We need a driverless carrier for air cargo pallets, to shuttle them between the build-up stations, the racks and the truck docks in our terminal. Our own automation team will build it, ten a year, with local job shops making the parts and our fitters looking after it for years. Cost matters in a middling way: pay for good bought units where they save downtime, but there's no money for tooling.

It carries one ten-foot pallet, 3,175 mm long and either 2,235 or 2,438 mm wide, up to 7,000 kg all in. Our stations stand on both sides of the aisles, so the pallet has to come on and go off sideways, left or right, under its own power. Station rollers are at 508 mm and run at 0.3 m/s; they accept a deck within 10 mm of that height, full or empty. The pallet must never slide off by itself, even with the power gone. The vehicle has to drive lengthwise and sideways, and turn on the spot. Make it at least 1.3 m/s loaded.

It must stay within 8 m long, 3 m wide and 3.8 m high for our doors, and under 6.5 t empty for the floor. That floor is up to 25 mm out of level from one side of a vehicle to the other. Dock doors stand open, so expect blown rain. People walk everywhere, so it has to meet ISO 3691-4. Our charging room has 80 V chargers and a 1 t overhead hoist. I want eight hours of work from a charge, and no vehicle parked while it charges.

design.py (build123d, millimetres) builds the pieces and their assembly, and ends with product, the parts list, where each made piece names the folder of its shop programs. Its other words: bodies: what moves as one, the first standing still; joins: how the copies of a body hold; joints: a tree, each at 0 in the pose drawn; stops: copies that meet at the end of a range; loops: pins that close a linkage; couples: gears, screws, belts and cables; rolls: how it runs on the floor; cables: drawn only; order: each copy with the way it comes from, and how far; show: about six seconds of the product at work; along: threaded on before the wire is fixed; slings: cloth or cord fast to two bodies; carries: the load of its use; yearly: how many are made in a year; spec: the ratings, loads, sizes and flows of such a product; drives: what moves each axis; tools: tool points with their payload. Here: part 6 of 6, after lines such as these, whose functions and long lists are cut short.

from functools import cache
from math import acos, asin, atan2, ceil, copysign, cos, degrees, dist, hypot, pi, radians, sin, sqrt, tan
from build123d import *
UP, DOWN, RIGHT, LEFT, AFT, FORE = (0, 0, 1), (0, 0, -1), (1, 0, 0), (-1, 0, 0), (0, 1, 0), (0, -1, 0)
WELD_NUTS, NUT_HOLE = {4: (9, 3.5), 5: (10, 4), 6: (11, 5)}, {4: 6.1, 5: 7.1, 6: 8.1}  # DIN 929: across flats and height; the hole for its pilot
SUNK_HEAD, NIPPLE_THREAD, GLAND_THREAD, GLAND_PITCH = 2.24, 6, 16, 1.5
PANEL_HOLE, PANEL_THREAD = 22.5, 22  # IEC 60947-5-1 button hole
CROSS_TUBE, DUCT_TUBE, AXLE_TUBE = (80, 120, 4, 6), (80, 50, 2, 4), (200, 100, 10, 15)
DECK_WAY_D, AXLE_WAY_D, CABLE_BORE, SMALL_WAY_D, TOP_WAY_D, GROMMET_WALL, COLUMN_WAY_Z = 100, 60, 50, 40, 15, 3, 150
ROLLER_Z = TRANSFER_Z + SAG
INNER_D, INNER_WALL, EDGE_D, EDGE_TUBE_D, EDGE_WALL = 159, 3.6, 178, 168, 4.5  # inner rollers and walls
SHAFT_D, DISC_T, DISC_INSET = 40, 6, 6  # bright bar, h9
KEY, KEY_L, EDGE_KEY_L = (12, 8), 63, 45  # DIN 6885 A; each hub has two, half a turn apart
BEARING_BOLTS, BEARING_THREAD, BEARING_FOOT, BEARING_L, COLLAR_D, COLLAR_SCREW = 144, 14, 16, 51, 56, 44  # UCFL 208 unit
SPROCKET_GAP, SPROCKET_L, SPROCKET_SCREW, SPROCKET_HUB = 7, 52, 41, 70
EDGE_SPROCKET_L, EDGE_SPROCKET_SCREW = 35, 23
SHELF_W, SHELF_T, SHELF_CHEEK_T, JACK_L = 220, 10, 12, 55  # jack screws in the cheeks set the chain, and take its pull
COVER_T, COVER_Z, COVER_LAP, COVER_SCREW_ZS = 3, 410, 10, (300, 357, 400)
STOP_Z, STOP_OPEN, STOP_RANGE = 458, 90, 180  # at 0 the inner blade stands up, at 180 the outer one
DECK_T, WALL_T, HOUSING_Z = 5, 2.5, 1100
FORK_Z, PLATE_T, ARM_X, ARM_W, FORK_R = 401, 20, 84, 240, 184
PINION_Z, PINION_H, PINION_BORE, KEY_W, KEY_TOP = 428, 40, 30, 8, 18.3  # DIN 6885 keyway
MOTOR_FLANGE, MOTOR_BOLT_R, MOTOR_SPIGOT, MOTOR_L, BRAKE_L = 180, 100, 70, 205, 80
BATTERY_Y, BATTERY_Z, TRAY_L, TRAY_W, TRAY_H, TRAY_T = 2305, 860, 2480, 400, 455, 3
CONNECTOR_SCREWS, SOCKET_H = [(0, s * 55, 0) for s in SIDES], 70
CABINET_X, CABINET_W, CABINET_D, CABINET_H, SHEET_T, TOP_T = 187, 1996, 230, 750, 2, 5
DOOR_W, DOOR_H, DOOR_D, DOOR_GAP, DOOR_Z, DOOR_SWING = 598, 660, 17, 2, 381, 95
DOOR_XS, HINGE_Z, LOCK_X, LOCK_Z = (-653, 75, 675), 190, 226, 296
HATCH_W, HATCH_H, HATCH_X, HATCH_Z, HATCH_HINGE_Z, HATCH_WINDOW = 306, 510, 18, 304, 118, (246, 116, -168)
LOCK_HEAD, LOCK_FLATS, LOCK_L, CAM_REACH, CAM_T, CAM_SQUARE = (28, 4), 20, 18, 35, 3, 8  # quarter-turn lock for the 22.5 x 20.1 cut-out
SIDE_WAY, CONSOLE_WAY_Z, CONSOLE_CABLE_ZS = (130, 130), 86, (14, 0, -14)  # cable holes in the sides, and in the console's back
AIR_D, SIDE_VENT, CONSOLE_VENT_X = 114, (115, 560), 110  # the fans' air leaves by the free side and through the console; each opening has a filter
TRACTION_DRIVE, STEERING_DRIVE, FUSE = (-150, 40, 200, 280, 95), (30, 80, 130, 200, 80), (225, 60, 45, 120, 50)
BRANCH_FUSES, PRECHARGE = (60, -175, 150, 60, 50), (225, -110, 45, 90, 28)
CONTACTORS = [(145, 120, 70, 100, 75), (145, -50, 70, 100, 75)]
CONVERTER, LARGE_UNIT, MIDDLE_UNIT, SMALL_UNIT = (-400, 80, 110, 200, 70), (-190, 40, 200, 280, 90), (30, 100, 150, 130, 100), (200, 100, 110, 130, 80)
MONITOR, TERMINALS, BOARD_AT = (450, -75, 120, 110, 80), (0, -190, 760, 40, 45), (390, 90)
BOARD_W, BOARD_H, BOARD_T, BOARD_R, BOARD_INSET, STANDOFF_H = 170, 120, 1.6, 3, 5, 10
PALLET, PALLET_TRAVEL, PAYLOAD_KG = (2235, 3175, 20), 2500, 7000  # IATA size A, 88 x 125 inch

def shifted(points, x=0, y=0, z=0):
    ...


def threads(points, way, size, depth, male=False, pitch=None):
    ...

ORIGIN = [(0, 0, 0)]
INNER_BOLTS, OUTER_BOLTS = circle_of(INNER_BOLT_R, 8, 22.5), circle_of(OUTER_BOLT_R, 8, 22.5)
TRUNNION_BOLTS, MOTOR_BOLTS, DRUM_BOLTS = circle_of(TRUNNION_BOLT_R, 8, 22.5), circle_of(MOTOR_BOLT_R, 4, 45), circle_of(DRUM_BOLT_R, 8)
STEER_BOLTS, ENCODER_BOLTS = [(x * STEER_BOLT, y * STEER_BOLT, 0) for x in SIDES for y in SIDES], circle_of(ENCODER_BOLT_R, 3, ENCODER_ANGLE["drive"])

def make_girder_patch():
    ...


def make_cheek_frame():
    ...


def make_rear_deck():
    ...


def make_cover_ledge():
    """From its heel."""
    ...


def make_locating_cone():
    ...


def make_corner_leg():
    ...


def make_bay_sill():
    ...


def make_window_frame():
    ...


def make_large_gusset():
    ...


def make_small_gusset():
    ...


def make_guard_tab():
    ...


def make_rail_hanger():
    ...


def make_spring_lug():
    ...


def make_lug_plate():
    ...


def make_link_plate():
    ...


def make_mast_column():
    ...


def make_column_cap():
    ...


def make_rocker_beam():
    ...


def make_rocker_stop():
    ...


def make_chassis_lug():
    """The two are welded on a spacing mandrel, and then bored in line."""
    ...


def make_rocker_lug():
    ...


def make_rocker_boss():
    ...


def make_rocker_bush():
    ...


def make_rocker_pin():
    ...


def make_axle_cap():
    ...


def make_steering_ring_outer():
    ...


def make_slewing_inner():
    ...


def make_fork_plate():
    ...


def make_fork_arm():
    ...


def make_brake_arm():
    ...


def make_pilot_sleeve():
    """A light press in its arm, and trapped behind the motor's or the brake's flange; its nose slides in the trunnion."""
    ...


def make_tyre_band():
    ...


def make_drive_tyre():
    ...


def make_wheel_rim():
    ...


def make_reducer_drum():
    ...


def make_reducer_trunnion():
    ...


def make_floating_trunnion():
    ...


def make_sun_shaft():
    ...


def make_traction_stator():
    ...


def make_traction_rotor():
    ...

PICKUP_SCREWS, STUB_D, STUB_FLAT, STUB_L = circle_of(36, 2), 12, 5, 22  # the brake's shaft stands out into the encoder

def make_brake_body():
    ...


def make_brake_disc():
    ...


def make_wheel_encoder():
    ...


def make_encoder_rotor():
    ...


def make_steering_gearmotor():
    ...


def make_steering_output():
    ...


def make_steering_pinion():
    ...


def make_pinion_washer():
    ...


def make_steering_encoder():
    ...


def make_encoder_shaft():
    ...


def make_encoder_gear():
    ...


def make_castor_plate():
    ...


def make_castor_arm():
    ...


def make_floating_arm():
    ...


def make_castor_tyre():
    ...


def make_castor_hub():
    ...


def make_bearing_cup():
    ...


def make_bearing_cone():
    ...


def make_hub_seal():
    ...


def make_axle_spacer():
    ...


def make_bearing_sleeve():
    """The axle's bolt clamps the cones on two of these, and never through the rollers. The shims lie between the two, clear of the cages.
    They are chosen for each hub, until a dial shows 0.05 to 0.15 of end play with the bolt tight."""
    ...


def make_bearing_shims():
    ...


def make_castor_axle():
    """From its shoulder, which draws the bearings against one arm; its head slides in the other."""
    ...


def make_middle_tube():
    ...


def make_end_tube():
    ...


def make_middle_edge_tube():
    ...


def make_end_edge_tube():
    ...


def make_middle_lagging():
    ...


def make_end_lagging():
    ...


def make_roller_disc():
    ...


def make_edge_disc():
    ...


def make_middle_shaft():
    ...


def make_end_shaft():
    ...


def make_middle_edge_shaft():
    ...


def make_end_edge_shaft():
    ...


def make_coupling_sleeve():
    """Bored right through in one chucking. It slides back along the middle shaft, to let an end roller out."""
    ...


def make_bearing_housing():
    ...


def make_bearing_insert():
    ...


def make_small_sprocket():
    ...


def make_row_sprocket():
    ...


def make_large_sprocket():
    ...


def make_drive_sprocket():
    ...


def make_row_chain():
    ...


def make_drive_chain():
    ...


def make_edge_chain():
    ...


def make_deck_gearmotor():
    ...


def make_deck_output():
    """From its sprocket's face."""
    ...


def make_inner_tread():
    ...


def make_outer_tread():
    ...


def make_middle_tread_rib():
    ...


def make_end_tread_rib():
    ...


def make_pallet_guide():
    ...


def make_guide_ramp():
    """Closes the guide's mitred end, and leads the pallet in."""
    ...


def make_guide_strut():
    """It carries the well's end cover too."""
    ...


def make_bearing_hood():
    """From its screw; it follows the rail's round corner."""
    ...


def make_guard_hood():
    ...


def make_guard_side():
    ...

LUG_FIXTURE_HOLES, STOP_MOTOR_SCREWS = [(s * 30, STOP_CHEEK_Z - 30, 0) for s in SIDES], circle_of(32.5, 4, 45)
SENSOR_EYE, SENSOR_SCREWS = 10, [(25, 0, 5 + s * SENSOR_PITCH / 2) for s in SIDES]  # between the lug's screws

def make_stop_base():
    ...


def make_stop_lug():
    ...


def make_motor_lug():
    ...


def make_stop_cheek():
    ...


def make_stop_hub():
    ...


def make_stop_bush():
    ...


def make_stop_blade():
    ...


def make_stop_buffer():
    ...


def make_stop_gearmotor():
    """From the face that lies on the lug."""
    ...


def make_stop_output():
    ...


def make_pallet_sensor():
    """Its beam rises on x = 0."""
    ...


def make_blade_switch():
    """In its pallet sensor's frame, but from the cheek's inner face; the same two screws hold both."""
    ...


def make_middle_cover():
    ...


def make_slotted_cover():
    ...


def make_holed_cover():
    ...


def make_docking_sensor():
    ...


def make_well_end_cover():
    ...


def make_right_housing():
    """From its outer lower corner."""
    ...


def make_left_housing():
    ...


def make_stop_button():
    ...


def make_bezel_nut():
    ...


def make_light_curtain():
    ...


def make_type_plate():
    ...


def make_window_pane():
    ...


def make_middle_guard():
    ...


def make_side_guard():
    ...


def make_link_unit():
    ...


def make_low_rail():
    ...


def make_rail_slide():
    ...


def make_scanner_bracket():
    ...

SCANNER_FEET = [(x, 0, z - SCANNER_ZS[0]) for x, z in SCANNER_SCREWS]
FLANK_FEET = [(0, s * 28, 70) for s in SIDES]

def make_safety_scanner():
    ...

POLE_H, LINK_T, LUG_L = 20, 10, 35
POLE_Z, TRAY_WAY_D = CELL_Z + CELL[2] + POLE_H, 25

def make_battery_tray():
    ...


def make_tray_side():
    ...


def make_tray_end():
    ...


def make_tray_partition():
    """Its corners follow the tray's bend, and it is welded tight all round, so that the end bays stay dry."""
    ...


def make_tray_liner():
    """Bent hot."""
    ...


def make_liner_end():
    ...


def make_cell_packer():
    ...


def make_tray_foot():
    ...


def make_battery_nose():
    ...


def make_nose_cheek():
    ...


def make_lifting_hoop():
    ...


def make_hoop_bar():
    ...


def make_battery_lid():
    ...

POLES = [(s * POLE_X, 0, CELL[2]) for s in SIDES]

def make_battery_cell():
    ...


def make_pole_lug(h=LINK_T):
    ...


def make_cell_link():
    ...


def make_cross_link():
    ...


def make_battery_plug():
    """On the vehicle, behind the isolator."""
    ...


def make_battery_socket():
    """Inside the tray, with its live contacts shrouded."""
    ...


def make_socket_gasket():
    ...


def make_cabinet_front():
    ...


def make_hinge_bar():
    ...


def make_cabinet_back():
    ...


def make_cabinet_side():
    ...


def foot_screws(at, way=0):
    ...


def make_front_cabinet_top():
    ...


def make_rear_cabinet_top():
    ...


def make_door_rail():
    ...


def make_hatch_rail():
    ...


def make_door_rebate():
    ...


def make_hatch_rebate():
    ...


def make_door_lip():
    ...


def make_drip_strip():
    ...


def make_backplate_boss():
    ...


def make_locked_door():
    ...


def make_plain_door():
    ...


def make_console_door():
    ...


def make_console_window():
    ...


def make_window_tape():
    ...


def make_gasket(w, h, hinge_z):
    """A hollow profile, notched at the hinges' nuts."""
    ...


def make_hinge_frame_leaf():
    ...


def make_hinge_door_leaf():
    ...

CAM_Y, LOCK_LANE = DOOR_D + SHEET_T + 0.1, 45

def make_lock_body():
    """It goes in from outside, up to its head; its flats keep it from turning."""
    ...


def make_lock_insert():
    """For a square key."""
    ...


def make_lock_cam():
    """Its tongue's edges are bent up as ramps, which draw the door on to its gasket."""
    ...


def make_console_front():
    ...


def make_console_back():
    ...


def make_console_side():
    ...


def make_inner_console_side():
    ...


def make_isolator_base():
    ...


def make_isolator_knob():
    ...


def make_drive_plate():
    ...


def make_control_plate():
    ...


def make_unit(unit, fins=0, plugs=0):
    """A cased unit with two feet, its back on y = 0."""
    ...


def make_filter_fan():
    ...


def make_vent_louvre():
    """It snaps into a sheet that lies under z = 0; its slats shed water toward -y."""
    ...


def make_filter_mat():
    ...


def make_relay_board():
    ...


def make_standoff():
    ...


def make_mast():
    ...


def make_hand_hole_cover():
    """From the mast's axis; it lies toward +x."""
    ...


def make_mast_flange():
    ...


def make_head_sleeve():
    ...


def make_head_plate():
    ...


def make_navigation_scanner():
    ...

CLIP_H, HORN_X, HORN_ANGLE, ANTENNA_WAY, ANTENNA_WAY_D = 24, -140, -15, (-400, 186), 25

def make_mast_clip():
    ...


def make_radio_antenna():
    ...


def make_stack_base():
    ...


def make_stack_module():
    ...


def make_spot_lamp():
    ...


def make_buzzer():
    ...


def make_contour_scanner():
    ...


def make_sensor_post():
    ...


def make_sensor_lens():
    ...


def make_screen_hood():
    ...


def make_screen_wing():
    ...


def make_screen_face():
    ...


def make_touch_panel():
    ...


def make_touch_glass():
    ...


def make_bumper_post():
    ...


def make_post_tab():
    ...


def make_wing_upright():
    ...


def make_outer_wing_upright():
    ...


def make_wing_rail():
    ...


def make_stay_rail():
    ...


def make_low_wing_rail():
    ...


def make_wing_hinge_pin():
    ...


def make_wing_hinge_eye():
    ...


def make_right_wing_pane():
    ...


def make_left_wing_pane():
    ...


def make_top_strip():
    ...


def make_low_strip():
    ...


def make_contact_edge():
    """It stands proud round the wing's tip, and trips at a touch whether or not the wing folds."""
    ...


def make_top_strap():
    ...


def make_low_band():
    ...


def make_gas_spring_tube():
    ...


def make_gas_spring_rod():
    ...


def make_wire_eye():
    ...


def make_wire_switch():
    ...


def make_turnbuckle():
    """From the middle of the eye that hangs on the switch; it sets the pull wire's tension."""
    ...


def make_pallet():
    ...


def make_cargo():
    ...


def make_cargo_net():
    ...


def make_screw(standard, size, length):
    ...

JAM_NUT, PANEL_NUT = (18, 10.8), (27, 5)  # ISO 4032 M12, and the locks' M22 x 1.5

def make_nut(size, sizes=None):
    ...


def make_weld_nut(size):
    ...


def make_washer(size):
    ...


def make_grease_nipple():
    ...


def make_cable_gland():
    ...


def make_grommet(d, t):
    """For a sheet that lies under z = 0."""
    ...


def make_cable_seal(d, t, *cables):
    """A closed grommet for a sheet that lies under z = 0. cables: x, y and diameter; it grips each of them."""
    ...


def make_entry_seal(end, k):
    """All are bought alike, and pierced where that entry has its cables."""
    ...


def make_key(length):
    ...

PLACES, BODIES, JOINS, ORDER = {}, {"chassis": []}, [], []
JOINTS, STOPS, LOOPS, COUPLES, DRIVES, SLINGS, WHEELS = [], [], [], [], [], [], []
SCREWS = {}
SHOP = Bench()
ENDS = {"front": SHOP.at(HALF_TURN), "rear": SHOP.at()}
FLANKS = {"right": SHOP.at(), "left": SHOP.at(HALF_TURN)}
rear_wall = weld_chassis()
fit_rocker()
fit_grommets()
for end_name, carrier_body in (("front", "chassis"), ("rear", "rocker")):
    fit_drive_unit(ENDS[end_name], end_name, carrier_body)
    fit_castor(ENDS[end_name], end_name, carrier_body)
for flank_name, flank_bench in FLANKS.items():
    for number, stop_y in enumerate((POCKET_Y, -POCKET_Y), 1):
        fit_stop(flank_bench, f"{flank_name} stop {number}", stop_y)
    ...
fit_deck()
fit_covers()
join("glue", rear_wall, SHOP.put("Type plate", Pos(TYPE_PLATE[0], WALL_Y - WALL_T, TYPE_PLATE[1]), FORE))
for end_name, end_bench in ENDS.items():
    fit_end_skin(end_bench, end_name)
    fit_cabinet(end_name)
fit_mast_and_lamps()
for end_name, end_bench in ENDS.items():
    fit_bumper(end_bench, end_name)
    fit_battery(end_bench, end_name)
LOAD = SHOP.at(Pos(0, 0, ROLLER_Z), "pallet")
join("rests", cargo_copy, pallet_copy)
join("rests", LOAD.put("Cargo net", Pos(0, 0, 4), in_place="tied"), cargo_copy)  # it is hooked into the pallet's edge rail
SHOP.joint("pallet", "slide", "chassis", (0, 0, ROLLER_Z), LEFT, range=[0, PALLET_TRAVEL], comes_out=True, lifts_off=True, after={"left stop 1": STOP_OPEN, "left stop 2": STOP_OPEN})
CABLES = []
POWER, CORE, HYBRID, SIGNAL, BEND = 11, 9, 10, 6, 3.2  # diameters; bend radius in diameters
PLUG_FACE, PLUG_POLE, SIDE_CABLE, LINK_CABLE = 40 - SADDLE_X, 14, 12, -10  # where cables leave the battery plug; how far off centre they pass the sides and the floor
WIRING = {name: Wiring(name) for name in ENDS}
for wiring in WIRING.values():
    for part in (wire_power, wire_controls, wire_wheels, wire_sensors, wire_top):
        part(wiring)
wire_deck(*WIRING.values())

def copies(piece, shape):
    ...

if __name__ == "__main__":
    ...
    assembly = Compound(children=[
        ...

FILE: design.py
        *copies("Cover ledge", make_cover_ledge()),  # Cover ledge
        *copies("Corner leg", make_corner_leg()),  # Corner leg
        *copies("Bay sill", make_bay_sill()),  # Bay sill
        *copies("Window frame", make_window_frame()),  # Window frame
        *copies("Large gusset", make_large_gusset()),  # Large gusset
        *copies("Cheek frame", make_cheek_frame()),  # Cheek frame
        *copies("Small gusset", make_small_gusset()),  # Small gusset
        *copies("Rail hanger", make_rail_hanger()),  # Rail hanger
        *copies("Guard tab", make_guard_tab()),  # Guard tab
        *copies("Spring lug", make_spring_lug()),  # Spring lug
        *copies("Lug plate", make_lug_plate()),  # Lug plate
        *copies("Link plate", make_link_plate()),  # Link plate
        *copies("Girder patch", make_girder_patch()),  # Girder patch
        *copies("Mast column", make_mast_column()),  # Mast column
        *copies("Column cap", make_column_cap()),  # Column cap
        *copies("Chassis lug", make_chassis_lug()),  # Chassis lug
        *copies("Rear deck", make_rear_deck()),  # Rear deck
        *copies("Rocker stop", make_rocker_stop()),  # Rocker stop
        *copies("Rocker beam", make_rocker_beam()),  # Rocker beam
        *copies("Rocker lug", make_rocker_lug()),  # Rocker lug
        *copies("Rocker boss", make_rocker_boss()),  # Rocker boss
        *copies("Grease nipple", make_grease_nipple()),  # Grease nipple
        *copies("Rocker bush", make_rocker_bush()),  # Rocker bush
        *copies("Rocker pin", make_rocker_pin()),  # Rocker pin
        *copies("Axle cap", make_axle_cap()),  # Axle cap
        *copies("Hexagon bolt M16x30", make_screw("ISO4017", 16, 30)),  # Hexagon bolt M16x30
        *copies("Axle grommet", make_grommet(AXLE_WAY_D, AXLE_TUBE[2])),  # Axle grommet
        *copies("Deck grommet", make_grommet(DECK_WAY_D, DECK_T)),  # Deck grommet
        *copies("Small grommet", make_grommet(SMALL_WAY_D, DECK_T)),  # Small grommet
        *copies("Steering ring outer", make_steering_ring_outer()),  # Steering ring outer
        *copies("Steering ring inner", make_slewing_inner()),  # Steering ring inner
        *copies("Cap screw M16x55", make_screw("ISO4762", 16, 55)),  # Cap screw M16x55
        *copies("Fork plate", make_fork_plate()),  # Fork plate
        *copies("Fork arm", make_fork_arm()),  # Fork arm
        *copies("Brake arm", make_brake_arm()),  # Brake arm
        *copies("Steering gearmotor", make_steering_gearmotor()),  # Steering gearmotor
        *copies("Steering output", make_steering_output()),  # Steering output
        *copies("Steering pinion", make_steering_pinion()),  # Steering pinion
        *copies("Pinion washer", make_pinion_washer()),  # Pinion washer
        *copies("Button screw M8x16", make_screw("ISO7380", 8, 16)),  # Button screw M8x16
        *copies("Steering encoder", make_steering_encoder()),  # Steering encoder
        *copies("Encoder shaft", make_encoder_shaft()),  # Encoder shaft
        *copies("Button screw M4x30", make_screw("ISO7380", 4, 30)),  # Button screw M4x30
        *copies("Encoder gear", make_encoder_gear()),  # Encoder gear
        *copies("Set screw M4x8", make_screw("ISO4026", 4, 8)),  # Set screw M4x8
        *copies("Cap screw M16x45", make_screw("ISO4762", 16, 45)),  # Cap screw M16x45
        *copies("Reducer drum", make_reducer_drum()),  # Reducer drum
        *copies("Reducer trunnion", make_reducer_trunnion()),  # Reducer trunnion
        *copies("Floating trunnion", make_floating_trunnion()),  # Floating trunnion
        *copies("Sun shaft", make_sun_shaft()),  # Sun shaft
        *copies("Wheel rim", make_wheel_rim()),  # Wheel rim
        *copies("Cap screw M10x30", make_screw("ISO4762", 10, 30)),  # Cap screw M10x30
        *copies("Drive tyre band", make_tyre_band()),  # Drive tyre band
        *copies("Drive tyre", make_drive_tyre()),  # Drive tyre
        *copies("Pilot sleeve", make_pilot_sleeve()),  # Pilot sleeve
        *copies("Countersunk screw M12x40", make_screw("ISO10642", 12, 40)),  # Countersunk screw M12x40
        *copies("Traction stator", make_traction_stator()),  # Traction stator
        *copies("Traction rotor", make_traction_rotor()),  # Traction rotor
        *copies("Cap screw M12x35", make_screw("ISO4762", 12, 35)),  # Cap screw M12x35
        *copies("Brake body", make_brake_body()),  # Brake body
        *copies("Brake disc", make_brake_disc()),  # Brake disc
        *copies("Wheel encoder", make_wheel_encoder()),  # Wheel encoder
        *copies("Encoder rotor", make_encoder_rotor()),  # Encoder rotor
        *copies("Cap screw M4x12", make_screw("ISO4762", 4, 12)),  # Cap screw M4x12
        *copies("Castor plate", make_castor_plate()),  # Castor plate
        *copies("Castor arm", make_castor_arm()),  # Castor arm
        *copies("Floating arm", make_floating_arm()),  # Floating arm
        *copies("Castor hub", make_castor_hub()),  # Castor hub
        *copies("Castor tyre band", make_tyre_band()),  # Castor tyre band
        *copies("Castor tyre", make_castor_tyre()),  # Castor tyre
        *copies("Bearing sleeve", make_bearing_sleeve()),  # Bearing sleeve
        *copies("Bearing shims", make_bearing_shims()),  # Bearing shims
        *copies("Bearing cup", make_bearing_cup()),  # Bearing cup
        *copies("Bearing cone", make_bearing_cone()),  # Bearing cone
        *copies("Hub seal", make_hub_seal()),  # Hub seal
        *copies("Axle spacer", make_axle_spacer()),  # Axle spacer
        *copies("Castor axle", make_castor_axle()),  # Castor axle
        *copies("Stop base", make_stop_base()),  # Stop base
        *copies("Stop lug", make_stop_lug()),  # Stop lug
        *copies("Stop cheek", make_stop_cheek()),  # Stop cheek
        *copies("Stop bush", make_stop_bush()),  # Stop bush
        *copies("Stop hub", make_stop_hub()),  # Stop hub
        *copies("Stop blade", make_stop_blade()),  # Stop blade
        *copies("Stop buffer", make_stop_buffer()),  # Stop buffer
        *copies("Motor lug", make_motor_lug()),  # Motor lug
        *copies("Stop gearmotor", make_stop_gearmotor()),  # Stop gearmotor
        *copies("Stop output", make_stop_output()),  # Stop output
        *copies("Cap screw M8x30", make_screw("ISO4762", 8, 30)),  # Cap screw M8x30
        *copies("Pallet sensor", make_pallet_sensor()),  # Pallet sensor
        *copies("Blade switch", make_blade_switch()),  # Blade switch
        *copies("Cap screw M6x45", make_screw("ISO4762", 6, 45)),  # Cap screw M6x45
        *copies("Countersunk screw M6x35", make_screw("ISO10642", 6, 35)),  # Countersunk screw M6x35
        *copies("Cap screw M8x40", make_screw("ISO4762", 8, 40)),  # Cap screw M8x40
        *copies("Cap screw M6x30", make_screw("ISO4762", 6, 30)),  # Cap screw M6x30
        *copies("Cap screw M16x50", make_screw("ISO4762", 16, 50)),  # Cap screw M16x50
        *copies("Docking sensor", make_docking_sensor()),  # Docking sensor
        *copies("Cap screw M6x12", make_screw("ISO4762", 6, 12)),  # Cap screw M6x12
        *copies("Safety scanner", make_safety_scanner()),  # Safety scanner
        *copies("Cap screw M6x16", make_screw("ISO4762", 6, 16)),  # Cap screw M6x16
        *copies("Deck gearmotor", make_deck_gearmotor()),  # Deck gearmotor
        *copies("Deck output", make_deck_output()),  # Deck output
        *copies("Drive sprocket", make_drive_sprocket()),  # Drive sprocket
        *copies("Key 12x8x63", make_key(KEY_L)),  # Key 12x8x63
        *copies("Key 12x8x45", make_key(EDGE_KEY_L)),  # Key 12x8x45
        *copies("Set screw M8x12", make_screw("ISO4026", 8, 12)),  # Set screw M8x12
        *copies("Cap screw M12x50", make_screw("ISO4762", 12, 50)),  # Cap screw M12x50
        *copies("Washer M12", make_washer(12)),  # Washer M12
        *copies("Lock nut M12", make_nut(12)),  # Lock nut M12
        *copies("Nut M12", make_nut(12, JAM_NUT)),  # Nut M12
        *copies("Hexagon bolt M12x55", make_screw("ISO4017", 12, JACK_L)),  # Hexagon bolt M12x55
        *copies("Middle shaft", make_middle_shaft()),  # Middle shaft
        *copies("Middle tube", make_middle_tube()),  # Middle tube
        *copies("Roller disc", make_roller_disc()),  # Roller disc
        *copies("Bearing housing", make_bearing_housing()),  # Bearing housing
        *copies("Bearing insert", make_bearing_insert()),  # Bearing insert
        *copies("Set screw M8x8", make_screw("ISO4026", 8, 8)),  # Set screw M8x8
        *copies("Small sprocket", make_small_sprocket()),  # Small sprocket
        *copies("Row sprocket", make_row_sprocket()),  # Row sprocket
        *copies("Coupling sleeve", make_coupling_sleeve()),  # Coupling sleeve
        *copies("End shaft", make_end_shaft()),  # End shaft
        *copies("End tube", make_end_tube()),  # End tube
        *copies("Hexagon bolt M14x30", make_screw("ISO4017", 14, 30)),  # Hexagon bolt M14x30
        *copies("End edge shaft", make_end_edge_shaft()),  # End edge shaft
        *copies("End edge tube", make_end_edge_tube()),  # End edge tube
        *copies("Edge disc", make_edge_disc()),  # Edge disc
        *copies("End lagging", make_end_lagging()),  # End lagging
        *copies("Large sprocket", make_large_sprocket()),  # Large sprocket
        *copies("Edge chain", make_edge_chain()),  # Edge chain
        *copies("Middle edge shaft", make_middle_edge_shaft()),  # Middle edge shaft
        *copies("Middle edge tube", make_middle_edge_tube()),  # Middle edge tube
        *copies("Middle lagging", make_middle_lagging()),  # Middle lagging
        *copies("Row chain", make_row_chain()),  # Row chain
        *copies("Drive chain", make_drive_chain()),  # Drive chain
        *copies("Inner tread", make_inner_tread()),  # Inner tread
        *copies("Middle tread rib", make_middle_tread_rib()),  # Middle tread rib
        *copies("End tread rib", make_end_tread_rib()),  # End tread rib
        *copies("Guard side", make_guard_side()),  # Guard side
        *copies("Guard hood", make_guard_hood()),  # Guard hood
        *copies("Outer tread", make_outer_tread()),  # Outer tread
        *copies("Bearing hood", make_bearing_hood()),  # Bearing hood
        *copies("Button screw M6x12", make_screw("ISO7380", 6, 12)),  # Button screw M6x12
        *copies("Countersunk screw M6x16", make_screw("ISO10642", 6, 16)),  # Countersunk screw M6x16
        *copies("Middle cover", make_middle_cover()),  # Middle cover
        *copies("Slotted cover", make_slotted_cover()),  # Slotted cover
        *copies("Holed cover", make_holed_cover()),  # Holed cover
        *copies("Button screw M4x8", make_screw("ISO7380", 4, 8)),  # Button screw M4x8
        *copies("Pallet guide", make_pallet_guide()),  # Pallet guide
        *copies("Guide ramp", make_guide_ramp()),  # Guide ramp
        *copies("Guide strut", make_guide_strut()),  # Guide strut
        *copies("Cap screw M8x20", make_screw("ISO4762", 8, 20)),  # Cap screw M8x20
        *copies("Well end cover", make_well_end_cover()),  # Well end cover
        *copies("Button screw M6x10", make_screw("ISO7380", 6, 10)),  # Button screw M6x10
        *copies("Light curtain", make_light_curtain()),  # Light curtain
        *copies("Cap screw M5x20", make_screw("ISO4762", 5, 20)),  # Cap screw M5x20
        *copies("Lock nut M5", make_nut(5)),  # Lock nut M5
        *copies("Type plate", make_type_plate()),  # Type plate
        *copies("Link unit", make_link_unit()),  # Link unit
        *copies("Locating cone", make_locating_cone()),  # Locating cone
        *copies("Hexagon bolt M10x20", make_screw("ISO4017", 10, 20)),  # Hexagon bolt M10x20
        *copies("Battery plug", make_battery_plug()),  # Battery plug
        *copies("Cap screw M5x12", make_screw("ISO4762", 5, 12)),  # Cap screw M5x12
        *copies("Window pane", make_window_pane()),  # Window pane
        *copies("Washer M6", make_washer(6)),  # Washer M6
        *copies("Right housing", make_right_housing()),  # Right housing
        *copies("Weld nut M6", make_weld_nut(6)),  # Weld nut M6
        *copies("Wire grommet", make_grommet(TOP_WAY_D, COVER_T)),  # Wire grommet
        *copies("Hexagon bolt M6x12", make_screw("ISO4017", 6, 12)),  # Hexagon bolt M6x12
        *copies("Stop button", make_stop_button()),  # Stop button
        *copies("Bezel nut", make_bezel_nut()),  # Bezel nut
        *copies("Side guard", make_side_guard()),  # Side guard
        *copies("Left housing", make_left_housing()),  # Left housing
        *copies("Middle guard", make_middle_guard()),  # Middle guard
        *copies("Button screw M6x20", make_screw("ISO7380", 6, 20)),  # Button screw M6x20
        *copies("Lock nut M6", make_nut(6)),  # Lock nut M6
        *copies("Low rail", make_low_rail()),  # Low rail
        *copies("Rail slide", make_rail_slide()),  # Rail slide
        *copies("Scanner bracket", make_scanner_bracket()),  # Scanner bracket
        *copies("Hexagon bolt M8x16", make_screw("ISO4017", 8, 16)),  # Hexagon bolt M8x16
        *copies("Wire switch", make_wire_switch()),  # Wire switch
        *copies("Turnbuckle", make_turnbuckle()),  # Turnbuckle
        *copies("Cabinet front", make_cabinet_front()),  # Cabinet front
        *copies("Door rail", make_door_rail()),  # Door rail
        *copies("Door rebate", make_door_rebate()),  # Door rebate
        *copies("Drip strip", make_drip_strip()),  # Drip strip
        *copies("Hinge bar", make_hinge_bar()),  # Hinge bar
        *copies("Cabinet back", make_cabinet_back()),  # Cabinet back
        *copies("Backplate boss", make_backplate_boss()),  # Backplate boss
        *copies("Cabinet side", make_cabinet_side()),  # Cabinet side
        *copies("Front cabinet top", make_front_cabinet_top()),  # Front cabinet top
        *copies("Side grommet", make_grommet(CABLE_BORE, SHEET_T)),  # Side grommet
        *copies("Air grommet", make_grommet(AIR_D, SHEET_T)),  # Air grommet
        *copies("Side seal", make_cable_seal(CABLE_BORE, SHEET_T, (0, -SIDE_CABLE, SIGNAL))),  # Side seal
        *copies("Top seal", make_cable_seal(ANTENNA_WAY_D, TOP_T, (0, 0, SIGNAL))),  # Top seal
        *copies("Floor seal", make_cable_seal(SMALL_WAY_D, DECK_T, (0, 0, SIGNAL))),  # Floor seal
        *copies("Twin floor seal", make_cable_seal(SMALL_WAY_D, DECK_T, (0, 0, SIGNAL), (0, LINK_CABLE, SIGNAL))),  # Twin floor seal
        *copies("Console seal", make_cable_seal(CABLE_BORE, SHEET_T, *[(0, z, POWER) for z in CONSOLE_CABLE_ZS])),  # Console seal
        *copies("Front entry seal A", make_entry_seal("front", 0)),  # Front entry seal A
        *copies("Front entry seal B", make_entry_seal("front", 1)),  # Front entry seal B
        *copies("Front entry seal C", make_entry_seal("front", 2)),  # Front entry seal C
        *copies("Rear entry seal A", make_entry_seal("rear", 0)),  # Rear entry seal A
        *copies("Rear entry seal B", make_entry_seal("rear", 1)),  # Rear entry seal B
        *copies("Rear entry seal C", make_entry_seal("rear", 2)),  # Rear entry seal C
        *copies("Vent louvre", make_vent_louvre()),  # Vent louvre
        *copies("Filter mat", make_filter_mat()),  # Filter mat
        *copies("Filter fan", make_filter_fan()),  # Filter fan
        *copies("Cap screw M4x35", make_screw("ISO4762", 4, 35)),  # Cap screw M4x35
        *copies("Lock nut M4", make_nut(4)),  # Lock nut M4
        *copies("Drive plate", make_drive_plate()),  # Drive plate
        *copies("Traction drive", make_unit(TRACTION_DRIVE, 12, 5)),  # Traction drive
        *copies("Cap screw M5x8", make_screw("ISO4762", 5, 8)),  # Cap screw M5x8
        *copies("Steering drive", make_unit(STEERING_DRIVE, 7, 4)),  # Steering drive
        *copies("Main fuse", make_unit(FUSE)),  # Main fuse
        *copies("Branch fuses", make_unit(BRANCH_FUSES)),  # Branch fuses
        *copies("Precharge resistor", make_unit(PRECHARGE, 3)),  # Precharge resistor
        *copies("Contactor", make_unit(CONTACTORS[0], 0, 2)),  # Contactor
        *copies("Control plate", make_control_plate()),  # Control plate
        *copies("Converter", make_unit(CONVERTER, 7, 2)),  # Converter
        *copies("Vehicle computer", make_unit(LARGE_UNIT, 14, 6)),  # Vehicle computer
        *copies("Safety controller", make_unit(MIDDLE_UNIT, 0, 6)),  # Safety controller
        *copies("Motion monitor", make_unit(MONITOR, plugs=6)),  # Motion monitor
        *copies("Radio client", make_unit(SMALL_UNIT, 0, 2)),  # Radio client
        *copies("Terminal rail", make_unit(TERMINALS, 24)),  # Terminal rail
        *copies("Standoff", make_standoff()),  # Standoff
        *copies("Relay board", make_relay_board()),  # Relay board
        *copies("Cap screw M3x6", make_screw("ISO4762", 3, 6)),  # Cap screw M3x6
        *copies("Plain door", make_plain_door()),  # Plain door
        *copies("Weld nut M5", make_weld_nut(5)),  # Weld nut M5
        *copies("Door lip", make_door_lip()),  # Door lip
        *copies("Hinge frame leaf", make_hinge_frame_leaf()),  # Hinge frame leaf
        *copies("Hinge door leaf", make_hinge_door_leaf()),  # Hinge door leaf
        *copies("Button screw M5x12", make_screw("ISO7380", 5, 12)),  # Button screw M5x12
        *copies("Locked door", make_locked_door()),  # Locked door
        *copies("Lock body", make_lock_body()),  # Lock body
        *copies("Lock insert", make_lock_insert()),  # Lock insert
        *copies("Panel nut", make_nut(PANEL_THREAD, PANEL_NUT)),  # Panel nut
        *copies("Door gasket", make_gasket(DOOR_W, DOOR_H, HINGE_Z)),  # Door gasket
        *copies("Hatch gasket", make_gasket(HATCH_W, HATCH_H, HATCH_HINGE_Z)),  # Hatch gasket
        *copies("Lock cam", make_lock_cam()),  # Lock cam
        *copies("Sensor post", make_sensor_post()),  # Sensor post
        *copies("Sensor lens", make_sensor_lens()),  # Sensor lens
        *copies("Cap screw M5x10", make_screw("ISO4762", 5, 10)),  # Cap screw M5x10
        *copies("Console front", make_console_front()),  # Console front
        *copies("Hatch rail", make_hatch_rail()),  # Hatch rail
        *copies("Hatch rebate", make_hatch_rebate()),  # Hatch rebate
        *copies("Console back", make_console_back()),  # Console back
        *copies("Console side", make_console_side()),  # Console side
        *copies("Inner console side", make_inner_console_side()),  # Inner console side
        *copies("Isolator base", make_isolator_base()),  # Isolator base
        *copies("Isolator knob", make_isolator_knob()),  # Isolator knob
        *copies("Console door", make_console_door()),  # Console door
        *copies("Window tape", make_window_tape()),  # Window tape
        *copies("Console window", make_console_window()),  # Console window
        *copies("Rear cabinet top", make_rear_cabinet_top()),  # Rear cabinet top
        *copies("Deck drive", make_unit(LARGE_UNIT, 12, 5)),  # Deck drive
        *copies("Remote IO", make_unit(MIDDLE_UNIT, 0, 8)),  # Remote IO
        *copies("Buffer battery", make_unit(SMALL_UNIT, 0, 1)),  # Buffer battery
        *copies("Mast flange", make_mast_flange()),  # Mast flange
        *copies("Mast", make_mast()),  # Mast
        *copies("Mast clip", make_mast_clip()),  # Mast clip
        *copies("Radio antenna", make_radio_antenna()),  # Radio antenna
        *copies("Hand hole cover", make_hand_hole_cover()),  # Hand hole cover
        *copies("Head sleeve", make_head_sleeve()),  # Head sleeve
        *copies("Head plate", make_head_plate()),  # Head plate
        *copies("Cable gland", make_cable_gland()),  # Cable gland
        *copies("Navigation scanner", make_navigation_scanner()),  # Navigation scanner
        *copies("Set screw M5x8", make_screw("ISO4026", 5, 8)),  # Set screw M5x8
        *copies("Stack base", make_stack_base()),  # Stack base
        *copies("Red lamp", make_stack_module()),  # Red lamp
        *copies("Blue lamp", make_stack_module()),  # Blue lamp
        *copies("Stack sounder", make_stack_module()),  # Stack sounder
        *copies("Spot lamp", make_spot_lamp()),  # Spot lamp
        *copies("Buzzer", make_buzzer()),  # Buzzer
        *copies("Contour scanner", make_contour_scanner()),  # Contour scanner
        *copies("Screen hood", make_screen_hood()),  # Screen hood
        *copies("Screen face", make_screen_face()),  # Screen face
        *copies("Weld nut M4", make_weld_nut(4)),  # Weld nut M4
        *copies("Screen wing", make_screen_wing()),  # Screen wing
        *copies("Touch panel", make_touch_panel()),  # Touch panel
        *copies("Touch glass", make_touch_glass()),  # Touch glass
        *copies("Button screw M4x12", make_screw("ISO7380", 4, 12)),  # Button screw M4x12
        *copies("Bumper post", make_bumper_post()),  # Bumper post
        *copies("Post tab", make_post_tab()),  # Post tab
        *copies("Wing hinge pin", make_wing_hinge_pin()),  # Wing hinge pin
        *copies("Wing hinge eye", make_wing_hinge_eye()),  # Wing hinge eye
        *copies("Wing upright", make_wing_upright()),  # Wing upright
        *copies("Outer wing upright", make_outer_wing_upright()),  # Outer wing upright
        *copies("Low wing rail", make_low_wing_rail()),  # Low wing rail
        *copies("Wing rail", make_wing_rail()),  # Wing rail
        *copies("Stay rail", make_stay_rail()),  # Stay rail
        *copies("Wire eye", make_wire_eye()),  # Wire eye
        *copies("Right wing pane", make_right_wing_pane()),  # Right wing pane
        *copies("Top strip", make_top_strip()),  # Top strip
        *copies("Low strip", make_low_strip()),  # Low strip
        *copies("Contact edge", make_contact_edge()),  # Contact edge
        *copies("Button screw M5x40", make_screw("ISO7380", 5, 40)),  # Button screw M5x40
        *copies("Button screw M5x45", make_screw("ISO7380", 5, 45)),  # Button screw M5x45
        *copies("Gas spring tube", make_gas_spring_tube()),  # Gas spring tube
        *copies("Gas spring rod", make_gas_spring_rod()),  # Gas spring rod
        *copies("Cap screw M6x50", make_screw("ISO4762", 6, 50)),  # Cap screw M6x50
        *copies("Left wing pane", make_left_wing_pane()),  # Left wing pane
        *copies("Top strap", make_top_strap()),  # Top strap
        *copies("Button screw M5x16", make_screw("ISO7380", 5, 16)),  # Button screw M5x16
        *copies("Washer M5", make_washer(5)),  # Washer M5
        *copies("Low band", make_low_band()),  # Low band
        *copies("Battery tray", make_battery_tray()),  # Battery tray
        *copies("Tray side", make_tray_side()),  # Tray side
        *copies("Cell packer", make_cell_packer()),  # Cell packer
        *copies("Tray end", make_tray_end()),  # Tray end
        *copies("Tray partition", make_tray_partition()),  # Tray partition
        *copies("Battery nose", make_battery_nose()),  # Battery nose
        *copies("Nose cheek", make_nose_cheek()),  # Nose cheek
        *copies("Lifting hoop", make_lifting_hoop()),  # Lifting hoop
        *copies("Hoop bar", make_hoop_bar()),  # Hoop bar
        *copies("Tray foot", make_tray_foot()),  # Tray foot
        *copies("Tray liner", make_tray_liner()),  # Tray liner
        *copies("Liner end", make_liner_end()),  # Liner end
        *copies("Tray grommet", make_grommet(TRAY_WAY_D, TRAY_T)),  # Tray grommet
        *copies("Battery cell", make_battery_cell()),  # Battery cell
        *copies("Cell link", make_cell_link()),  # Cell link
        *copies("Pole fuse", make_pole_lug(2 * LINK_T)),  # Pole fuse
        *copies("Pole lug", make_pole_lug()),  # Pole lug
        *copies("Cross link", make_cross_link()),  # Cross link
        *copies("Hexagon bolt M10x25", make_screw("ISO4017", 10, 25)),  # Hexagon bolt M10x25
        *copies("Battery socket", make_battery_socket()),  # Battery socket
        *copies("Socket gasket", make_socket_gasket()),  # Socket gasket
        *copies("Battery lid", make_battery_lid()),  # Battery lid
        *copies("Pallet", make_pallet()),  # Pallet
        *copies("Cargo", make_cargo()),  # Cargo
        *copies("Cargo net", make_cargo_net()),  # Cargo net
    ])

S355, S235, DC01, ALUMINIUM = "structural steel S355", "mild steel S235", "steel DC01", "aluminium 5052-H32"
CREAM, GREY, DARK, ORANGE, ZINC = "#ddd6c5 paint", "#b4b6b6 paint", "#2b2c2e paint", "#d9862a paint", "zinc steel"
SHOW_TURN = 750


def made(material, finish, *names):
    return {name: {"folder": name.lower().replace(" ", "_"), "material": material, "finish": finish} for name in names}


def bought(what, finish=None, grams=None, tapped=None, **more):
    return {key: value for key, value in {"bought": what, "finish": finish, "grams": grams, "threads": tapped, **more}.items() if value}


def bought_sprocket(kind, grams, screw=SPROCKET_SCREW):
    return bought(f"sprocket ISO 606 {kind}, finished bore 40 with two keyways DIN 6885", "blackened steel", grams,
                  threads([(0, SPROCKET_HUB / 2, screw)], FORE, 8, (SPROCKET_HUB - SHAFT_D) / 2))


product = {
    "name": "Air cargo pallet AGV with roller deck",
    "yearly": 10,
    "pieces": {
        **made(S355, CREAM, "Girder web", "Keel flange", "Keel strap", "Sill flange", "Sill doubler", "Girder riser", "Girder cap", "Girder top", "Cross member", "Roller rail",
               "Motor shelf", "Inner beam", "End beam", "Axle bearer", "Column rib", "Corner post", "Corner leg", "Rail hanger", "Mast column",
               "Column cap", "Chassis lug", "Middle cover", "Slotted cover", "Holed cover", "Pallet guide", "Rail slide",
               "Mast flange", "Mast", "Head sleeve", "Head plate", "Lifting hoop", "Hoop bar", "Guide ramp", "Guide strut", "Outer girder web", "End rail",
               "Shelf cheek", "Front inner beam"),
        **made(S235, CREAM, "Cable duct", "Front deck", "Foot bar", "Well wall", "Cover ledge", "Window frame", "Cheek frame", "Guard tab",
               "Spring lug", "Lug plate", "Link plate", "Girder patch", "Rear deck", "Right housing", "Left housing", "Low rail", "Door rail", "Hinge bar",
               "Backplate boss", "Front cabinet top", "Hatch rail", "Rear cabinet top", "Battery tray", "Tray side", "Cell packer", "Tray end",
               "Tray partition", "Battery nose", "Nose cheek", "Tray foot", "Drip strip"),
        **made(S355, DARK, "Mount plate", "Steering block", "Rocker stop", "Rocker beam", "Rocker lug", "Rocker boss", "Fork plate", "Fork arm",
               "Wheel rim", "Castor plate", "Castor arm", "Castor hub", "Stop base", "Stop lug", "Stop cheek", "Motor lug", "Stop blade",
               "Drive rib", "Castor rib", "Brake arm", "Floating arm"),
        **made(S235, DARK, "Battery saddle", "Bay sill", "Flank bracket"),
        **made(S235, GREY, "Large gusset", "Small gusset", "Scanner bracket"),
        **made("phosphor bronze", "bronze", "Rocker bush", "Stop bush"),
        **made("alloy steel 42CrMo4", "blackened steel", "Rocker pin", "Steering pinion", "Castor axle"),
        **made(S355, ZINC, "Axle cap", "Pinion washer", "Coupling sleeve"),
        **made("stainless steel 304", "stainless steel", "Bumper post", "Post tab", "Wing upright", "Outer wing upright", "Wing rail", "Low wing rail", "Stay rail"),
        **made("steel C45", ZINC, "Bearing sleeve", "Axle spacer", "Pilot sleeve", "Encoder gear", "Locating cone"),
        **made(S355, ORANGE, "Stop hub"),
        **made(S355, GREY, "Middle shaft", "Middle tube", "Roller disc", "End shaft", "End tube", "End edge shaft", "End edge tube", "Edge disc",
               "Middle edge shaft", "Middle edge tube"),
        **made("rubber NBR", "#38383a rubber", "End lagging", "Middle lagging"),
        **made(ALUMINIUM, "aluminium", "Inner tread", "Outer tread", "Middle tread rib", "End tread rib", "Type plate"),
        **made(ALUMINIUM, CREAM, "Well end cover"),
        **made(DC01, DARK, "Guard side", "Guard hood", "Pocket liner", "Chain pocket liner"),
        **made("PP", "light grey plastic", "Tray liner", "Liner end"),
        **made("PC", "clear", "Window pane", "Side guard", "Middle guard", "Right wing pane", "Left wing pane"),
        **made(DC01, CREAM, "Cabinet front", "Cabinet back", "Cabinet side", "Locked door", "Plain door", "Console front", "Console back",
               "Console side", "Console door", "Screen hood", "Screen face", "Screen wing", "Battery lid", "Door lip", "Bearing hood",
               "Inner console side", "Door rebate", "Hatch rebate"),
        **made(S235, ZINC, "Drive plate", "Control plate"),
        **made("FR4", "green", "Relay board"),
        **made("PC", "#55595c plastic", "Console window"),
        **made(ALUMINIUM, ORANGE, "Top strip", "Low strip"),
        "Grease nipple": bought("grease nipple DIN 71412 M6 x 1", "zinc steel", 3, threads(ORIGIN, DOWN, NIPPLE_THREAD, 5.5, True)),
        "Axle grommet": bought("cable grommet for a 60 x 10 hole", "black rubber", material="rubber EPDM"),
        "Deck grommet": bought("cable grommet for a 100 x 5 hole", "black rubber", material="rubber EPDM"),
        "Small grommet": bought("cable grommet for a 40 x 5 hole", "black rubber", material="rubber EPDM"),
        "Steering ring outer": bought("slewing ring bearing 440 x 280 x 65, outer teeth m4 z108, sealed", DARK, 16500),
        "Steering ring inner": bought("slewing ring bearing 440 x 280 x 65, outer teeth m4 z108, sealed", DARK, 14500, threads(INNER_BOLTS, UP, 16, 30)),
        "Steering gearmotor": bought("servo gearmotor 80 V 1 kW 3000 rpm, planetary 60:1, with brake and encoder", "black paint", 11000),
        "Steering output": bought("servo gearmotor 80 V 1 kW 3000 rpm, planetary 60:1, with brake and encoder", "steel", 1500, threads([(0, 0, PINION_Z + PINION_H - FORK_Z - 0.5)], DOWN, 8, 20)),
        "Steering encoder": bought("absolute multiturn safety encoder 58 mm, CANopen Safety, PL d, 24 V", "aluminium", 350, threads(ENCODER_BOLTS, DOWN, 4, 12)),
        "Encoder shaft": bought("absolute multiturn safety encoder 58 mm, CANopen Safety, PL d, 24 V", "steel", 30),
        "Reducer drum": bought("planetary hub reducer 40:1, taper roller bearings, oil bath", DARK, 22000),
        "Reducer trunnion": bought("planetary hub reducer 40:1, taper roller bearings, oil bath", "steel", 7000, threads(TRUNNION_BOLTS, DOWN, 12, 26)),
        "Floating trunnion": bought("planetary hub reducer 40:1, taper roller bearings, oil bath", "steel", 7000),
        "Sun shaft": bought("planetary hub reducer 40:1, taper roller bearings, oil bath", "steel", 520),
        "Drive tyre band": bought("press-on tyre 406 x 152 x 267, polyurethane 93 Shore A on a steel band", "blackened steel", 8300, material=S235),
        "Drive tyre": bought("press-on tyre 406 x 152 x 267, polyurethane 93 Shore A on a steel band", "#2c2a28 rubber", 11000, material="TPU"),
        "Traction stator": bought("permanent magnet traction motor 80 V 4.5 kW 3000 rpm", "black paint", 17000),
        "Traction rotor": bought("permanent magnet traction motor 80 V 4.5 kW 3000 rpm", "steel", 8000),
        "Brake body": bought("spring-applied brake 40 N m, 24 V 40 W", "aluminium", 7000, threads(shifted(PICKUP_SCREWS, z=BRAKE_L), DOWN, 4, 12)),
        "Brake disc": bought("spring-applied brake 40 N m, 24 V 40 W", "steel", 1500),
        "Wheel encoder": bought("hollow-shaft safety encoder 58 mm, bore 12, sin/cos 1024, PL d, 24 V", "black plastic", 150),
        "Encoder rotor": bought("hollow-shaft safety encoder 58 mm, bore 12, sin/cos 1024, PL d, 24 V", "steel", 60),
        "Castor tyre band": bought("press-on tyre 381 x 152 x 267, polyurethane 93 Shore A on a steel band", "blackened steel", 8300, material=S235),
        "Castor tyre": bought("press-on tyre 381 x 152 x 267, polyurethane 93 Shore A on a steel band", "#2c2a28 rubber", 8500, material="TPU"),
        "Bearing cup": bought("taper roller bearing 32210", "steel", 220),
        "Bearing cone": bought("taper roller bearing 32210", "steel", 400),
        "Hub seal": bought("radial shaft seal 62 x 90 x 8", "black rubber", 35, material="rubber NBR"),
        "Bearing shims": bought("shim rings DIN 988 50 x 62, 1 thick in all", "steel", 8),

        "Stop gearmotor": bought("worm geared motor 24 V 60 W 400:1, self-locking, bore 18, with encoder", "black paint", 3200, threads(STOP_MOTOR_SCREWS, DOWN, 6, 12)),
        "Stop output": bought("worm geared motor 24 V 60 W 400:1, self-locking, bore 18, with encoder", "steel", 220),
        "Stop buffer": bought("elastomer spring 90 x 35 x 40, polyurethane 90 Shore A", "#c8641e rubber", material="TPU"),
        "Docking sensor": bought("optical docking and handshake sensor bar, 24 V 3 W", "black plastic", 700),
        "Pallet sensor": bought("diffuse light switch 24 V 1 W", "black plastic", 60),
        "Blade switch": bought("inductive safety sensor, range 15, PL d, two outputs, 24 V 1 W", "black plastic", 150, threads(SENSOR_SCREWS, AFT, 6, 12)),
        "Deck gearmotor": bought("bevel geared motor 2.2 kW 80:1, 48 V three-phase, with brake and encoder", "#35506e paint", 48000),
        "Deck output": bought("bevel geared motor 2.2 kW 80:1, 48 V three-phase, with brake and encoder", "steel", 1600),
        "Drive sprocket": bought_sprocket("12B-2, 24 teeth", 3400),
        "Key 12x8x63": bought("parallel key DIN 6885 A 12 x 8 x 63", "steel", 45, material="steel C45"),
        "Key 12x8x45": bought("parallel key DIN 6885 A 12 x 8 x 45", "steel", 32, material="steel C45"),
        "Washer M12": bought("ISO7089 M12"),
        "Lock nut M12": bought("ISO7040 M12"),
        "Nut M12": bought("ISO4032 M12"),
        "Bearing housing": bought("flange bearing unit UCFL 208, sealed, with set screw collar", DARK, 1050),
        "Bearing insert": bought("flange bearing unit UCFL 208, sealed, with set screw collar", "steel", 450, threads([(0, COLLAR_D / 2, COLLAR_SCREW)], FORE, 8, 8)),
        "Small sprocket": bought_sprocket("12B-1, 16 teeth, long hub", 1300),
        "Row sprocket": bought_sprocket("12B-2, 16 teeth", 1600),
        "Large sprocket": bought_sprocket("12B-1, 18 teeth", 1100, EDGE_SPROCKET_SCREW),
        "Edge chain": bought("roller chain ISO 606 12B-1, 50 links", "blackened steel", 1100),
        "Row chain": bought("roller chain ISO 606 12B-2, 48 links", "blackened steel", 2100),
        "Drive chain": bought("roller chain ISO 606 12B-2, 56 links", "blackened steel", 2450),
        "Light curtain": bought("overhang light curtain 24 V 4 W", "black plastic", 600),
        "Lock nut M5": bought("ISO7040 M5"),
        "Link unit": bought("station data transceiver 24 V 5 W", "#27414d plastic", 1800),
        "Battery socket": bought("battery socket 320 A, finger-safe, contacts floating by 2 mm", "black plastic", 900, threads(CONNECTOR_SCREWS, UP, 6, 10)),
        "Socket gasket": bought("flange gasket of the battery socket, 2 thick", "black rubber", material="rubber EPDM"),
        "Weld nut M6": bought("weld nut DIN 929 M6", "zinc steel", 3, threads([(0, 0, -0.7)], UP, 6, WELD_NUTS[6][1] + 0.7), material=S235),
        "Stop button": bought("emergency stop button 22 mm, two break contacts", "red plastic", 70, threads(ORIGIN, DOWN, PANEL_THREAD, 16, True, 1.5)),
        "Bezel nut": bought("ring nut M22 x 1.5", "#3a3632 plastic", 5, threads(ORIGIN, UP, PANEL_THREAD, 5, False, 1.5)),
        "Washer M6": bought("large washer ISO 7093 M6", "zinc steel", 2.8),
        "Lock nut M6": bought("ISO7040 M6"),
        "Safety scanner": bought("safety laser scanner 24 V 20 W", "#8a8a80 paint", 3300, threads(SCANNER_FEET, AFT, 6, 12)),
        "Flank scanner": bought("compact safety laser scanner 80 x 80 x 95, 24 V 6 W", "#8a8a80 paint", 800, threads(FLANK_FEET, RIGHT, 5, 10)),
        "Antistatic strap": bought("antistatic drag strap 25 x 3, conductive rubber with a copper core and a metal eyelet", "black rubber", material="rubber NBR"),
        "Wire switch": bought("pull-wire safety switch with slack detection and tensioner, set at 20 N", "grey plastic", 150),
        "Turnbuckle": bought("pull-wire safety switch with slack detection and tensioner, set at 20 N", "zinc steel", 80),
        **{f"{end} entry seal {letter}": bought("split membrane grommet plate for a 200 x 90 hole, IP54", "black rubber", material="rubber EPDM")
           for end in ("Front", "Rear") for letter in "ABC"},
        **{name: bought(f"closed membrane grommet for a {hole} hole, IP54", "black rubber", material="rubber EPDM")
           for name, hole in (("Side seal", "50 x 2"), ("Console seal", "50 x 2"), ("Top seal", "25 x 5"), ("Floor seal", "40 x 5"), ("Twin floor seal", "40 x 5"))},
        "Air grommet": bought("grommet for a 114 x 2 hole", "black rubber", material="rubber EPDM"),
        "Vent louvre": bought("snap-in vent filter for a 114 hole, louvred, with mat, IP54", "light grey plastic", material="ABS"),
        "Filter mat": bought("snap-in vent filter for a 114 hole, louvred, with mat, IP54", "white fabric", 3, material="felt"),
        "Door gasket": bought("self-adhesive hollow sealing profile 12 x 17, 2.4 m", "black rubber", 220, material="rubber EPDM"),
        "Window tape": bought("double-sided acrylic foam tape 12 x 1, 0.8 m", "black rubber", 7),
        "Hatch gasket": bought("self-adhesive hollow sealing profile 12 x 17, 1.5 m", "black rubber", 140, material="rubber EPDM"),
        "Side grommet": bought("cable grommet for a 50 x 2 hole", "black rubber", material="rubber EPDM"),
        "Pocket grommet": bought("cable grommet for a 15 x 2 hole", "black rubber", material="rubber EPDM"),
        "Wire grommet": bought("cable grommet for a 15 x 3 hole", "black rubber", material="rubber EPDM"),
        "Filter fan": bought("filter fan 120 mm, 24 V 4 W", "black plastic", 250),
        "Lock nut M4": bought("ISO10511 M4"),
        "Traction drive": bought("traction inverter 80 V 150 A, CANopen, two-channel safe torque off", "aluminium", 5000),
        "Steering drive": bought("two-axis servo drive 80 V 2 x 40 A, CANopen, two-channel safe torque off and brake control", "aluminium", 2200),
        "Main fuse": bought("fuse 160 A 80 V DC in holder", "white plastic", 300),
        "Precharge resistor": bought("wire-wound resistor 22 ohm 100 W in an aluminium case", "aluminium", 200),
        "Branch fuses": bought("fuse box 80 V DC, with fuses of 16, 80 and 80 A", "black plastic", 450),
        "Contactor": bought("contactor 80 V 200 A, coil 24 V 10 W with suppressor, mirror contact", "black plastic", 700),
        "Converter": bought("DC converter 80 V to 24 V 25 A", "aluminium", 1500),
        "Vehicle computer": bought("vehicle computer 24 V 30 W", "#33383d paint", 3000),
        "Safety controller": bought("safety controller 24 V 10 W, CANopen Safety", "yellow plastic", 700),
        "Motion monitor": bought("safe speed, direction and position monitor for three encoders, 16 safe inputs, PL d, 24 V 6 W", "yellow plastic", 500),
        "Radio client": bought("wireless LAN client 24 V 6 W", "#35506e plastic", 500),
        "Terminal rail": bought("terminal blocks on 35 mm rail, with fused terminals", "grey plastic", 1500),
        "Standoff": bought("hexagon standoff M3 x 10, male and female", "brass", 2, threads(ORIGIN, DOWN, 3, 6, True) + threads([(0, 0, STANDOFF_H)], DOWN, 3, 7)),
        "Weld nut M5": bought("weld nut DIN 929 M5", "zinc steel", 2, threads([(0, 0, -0.7)], UP, 5, WELD_NUTS[5][1] + 0.7), material=S235),
        "Hinge frame leaf": bought("cabinet hinge 64 mm with stop at 95 degrees", "black paint", 45),
        "Hinge door leaf": bought("cabinet hinge 64 mm with stop at 95 degrees", "black paint", 35),
        "Lock body": bought("quarter-turn lock 22 mm, square key", "blackened steel", 35, threads(ORIGIN, UP, PANEL_THREAD, LOCK_L, True, 1.5)),
        "Lock insert": bought("quarter-turn lock 22 mm, square key", "blackened steel", 18, threads([(0, 0, CAM_Y + CAM_T - 0.2)], DOWN, 6, 13.8)),
        "Panel nut": bought("hexagon panel nut M22 x 1.5, steel, serrated", "zinc steel", 10, threads(ORIGIN, UP, PANEL_THREAD, PANEL_NUT[1], False, 1.5), material=S235),
        "Lock cam": bought("cam 35 mm with lead-in ramps and an 8 mm square, for a quarter-turn lock", "zinc steel", 17, material=S235),
        "Sensor post": bought("optical data link in post housing, 24 V 5 W", CREAM, 1200),
        "Sensor lens": bought("optical data link in post housing, 24 V 5 W", "black plastic", 10),
        "Isolator base": bought("two-pole battery isolator switch 80 V 250 A, lockable, with shrouded terminals", "#4a4d48 plastic", 500),
        "Isolator knob": bought("two-pole battery isolator switch 80 V 250 A, lockable, with shrouded terminals", "white plastic", 80),
        "Deck drive": bought("inverter 80 V 80 A, CANopen, two-channel safe torque off and brake control", "aluminium", 4000),
        "Remote IO": bought("CANopen inputs and outputs, with four reversing outputs 24 V 6 A", "grey plastic", 800),
        "Buffer battery": bought("buffer battery 24 V 3 Ah with charger", "black plastic", 2800),
        "Mast clip": bought("pipe clip 140 mm with bracket", CREAM, 400, threads(shifted(foot_screws((HORN_X, 0)), z=CLIP_H), DOWN, 5, 5), material=S235),
        "Radio antenna": bought("wireless LAN antenna", "light grey plastic", 200),
        "Hand hole cover": bought("push-in cover for a 40 hole", "black rubber", material="rubber EPDM"),
        "Cable gland": bought("cable gland M16 x 1.5, for 5 to 10", "grey plastic", 7, threads(ORIGIN, DOWN, GLAND_THREAD, 8, True, GLAND_PITCH)),
        "Navigation scanner": bought("360 degree navigation laser scanner 24 V 36 W", "#2f6fb0 paint", 2400),
        "Stack base": bought("signal stack 24 V 6 W, three lamps and sounder", "black plastic", 80),
        "Red lamp": bought("signal stack 24 V 6 W, three lamps and sounder", "#e8502d plastic", 60),
        "Blue lamp": bought("signal stack 24 V 6 W, three lamps and sounder", "#55c3ee plastic", 60),
        "Stack sounder": bought("signal stack 24 V 6 W, three lamps and sounder", "black plastic", 70),
        "Spot lamp": bought("warning spot lamp 24 V 10 W", "#8658e0 plastic", 450),
        "Buzzer": bought("buzzer 24 V 2 W", "#3a3632 plastic", 120),
        "Contour scanner": bought("contour laser scanner 24 V 4 W", "#62b8e8 paint", 250),
        "Weld nut M4": bought("weld nut DIN 929 M4", "zinc steel", 1.5, threads([(0, 0, -0.7)], UP, 4, WELD_NUTS[4][1] + 0.7), material=S235),
        "Touch panel": bought("touch panel 24 V 15 W", "#d9d5cc plastic", 2000),
        "Touch glass": bought("touch panel 24 V 15 W", "#4f7fae plastic", 240),
        "Wing hinge pin": bought("weld-on hinge 18 x 60, stainless", "#55565a paint", 80, material="stainless steel 304"),
        "Wing hinge eye": bought("weld-on hinge 18 x 60, stainless", "#55565a paint", 60, material="stainless steel 304"),
        "Wire eye": bought("eye nut M5, stainless", "stainless steel", 15, threads(ORIGIN, UP, 5, 9), material="stainless steel 304"),
        "Gas spring tube": bought("gas spring 19 x 8, 300 N", "black paint", 180),
        "Gas spring rod": bought("gas spring 19 x 8, 300 N", "chrome", 90),
        "Contact edge": bought("safety contact edge ISO 13856-2, 18 x 24, self-adhesive, four-wire, trips under 50 N", "black rubber", 120, material="rubber EPDM"),
        "Top strap": bought("polyester webbing 50 mm", "#e3c84e fabric", 150, material="fabric"),
        "Washer M5": bought("large washer ISO 7093 M5", "zinc steel", 1.5),
        "Low band": bought("polyester webbing 50 mm", "#dcdcd8 fabric", 140, material="fabric"),
        "Tray grommet": bought("cable grommet for a 25 x 3 hole", "black rubber", material="rubber EPDM"),
        "Battery cell": bought("lead-acid traction cell 2 V 480 Ah, 8 PzS", "#d8d8d0 plastic", 27700, threads(shifted(POLES, z=POLE_H), DOWN, 10, 18)),
        "Cell link": bought("insulated cell connector 90 mm", "grey plastic", 250, material="copper"),
        "Pole fuse": bought("terminal fuse 200 A 80 V DC, with cable lug", "red plastic", 70, material="copper"),
        "Pole lug": bought("insulated cable lug 35 mm2, M10", "grey plastic", 60, material="copper"),
        "Cross link": bought("insulated cell connector 157 mm", "grey plastic", 400, material="copper"),
        "Battery plug": bought("battery plug 320 A on a pedestal", "black plastic", 700),
        "Pallet": bought("air cargo pallet PAG, 88 x 125 inch", "aluminium", 95000, prop=True),
        "Cargo": bought("freight wrapped in film", "#5aa9d6 plastic", 1500000, prop=True),
        "Cargo net": bought("pallet net, polyester rope", "#23262a fabric", material="fabric", prop=True),
        **{name: bought(f"{standard} M{size}x{length}") for name, (standard, size, length) in SCREWS.items()},
    },
    "bodies": BODIES,
    "joins": JOINS,
    "joints": JOINTS,
    "stops": STOPS,
    "loops": LOOPS,
    "couples": COUPLES,
    "slings": SLINGS,
    "drives": DRIVES,
    "rolls": {"along": [0, -1, 0], "wheels": WHEELS},
    "tools": [{"on": "Roller rail-1", "at": [0, 0, ROLLER_Z], "payload_kg": PAYLOAD_KG}],  # the middle of the roller plane
    "carries": [{"on": [f"{tube}-{k + 1}" for tube in ("Middle tube", "End tube") for k in range(len(PLACES[tube]))], "newtons": round(9.81 * PAYLOAD_KG)}],
    "cables": CABLES,
    "order": ORDER,
    "show": [
        {"move": {"roll": 1000}, "seconds": 1.5},
        {"move": {"front steering": 90, "rear steering": 90, "front castor": 90, "rear castor": 90}, "seconds": 3},
        *[{"move": {f"{flank} stop {k}": STOP_OPEN for k in (1, 2)}, "seconds": 2} for flank in FLANKS],
        {"move": {"row 4": -SHOW_TURN, "pallet": round(radians(SHOW_TURN) * INNER_D / 2)}, "seconds": 3.5, "steady": True},
    ],
    "spec": {
        "grams": 5_000_000,
        "volts": 80,
        "work": [{"drive": "left stop 1", "by": "motor", "out": "left stop 1", "travel": STOP_RANGE, "newtons": 30_000, "rated": 45_000}],
    },
}
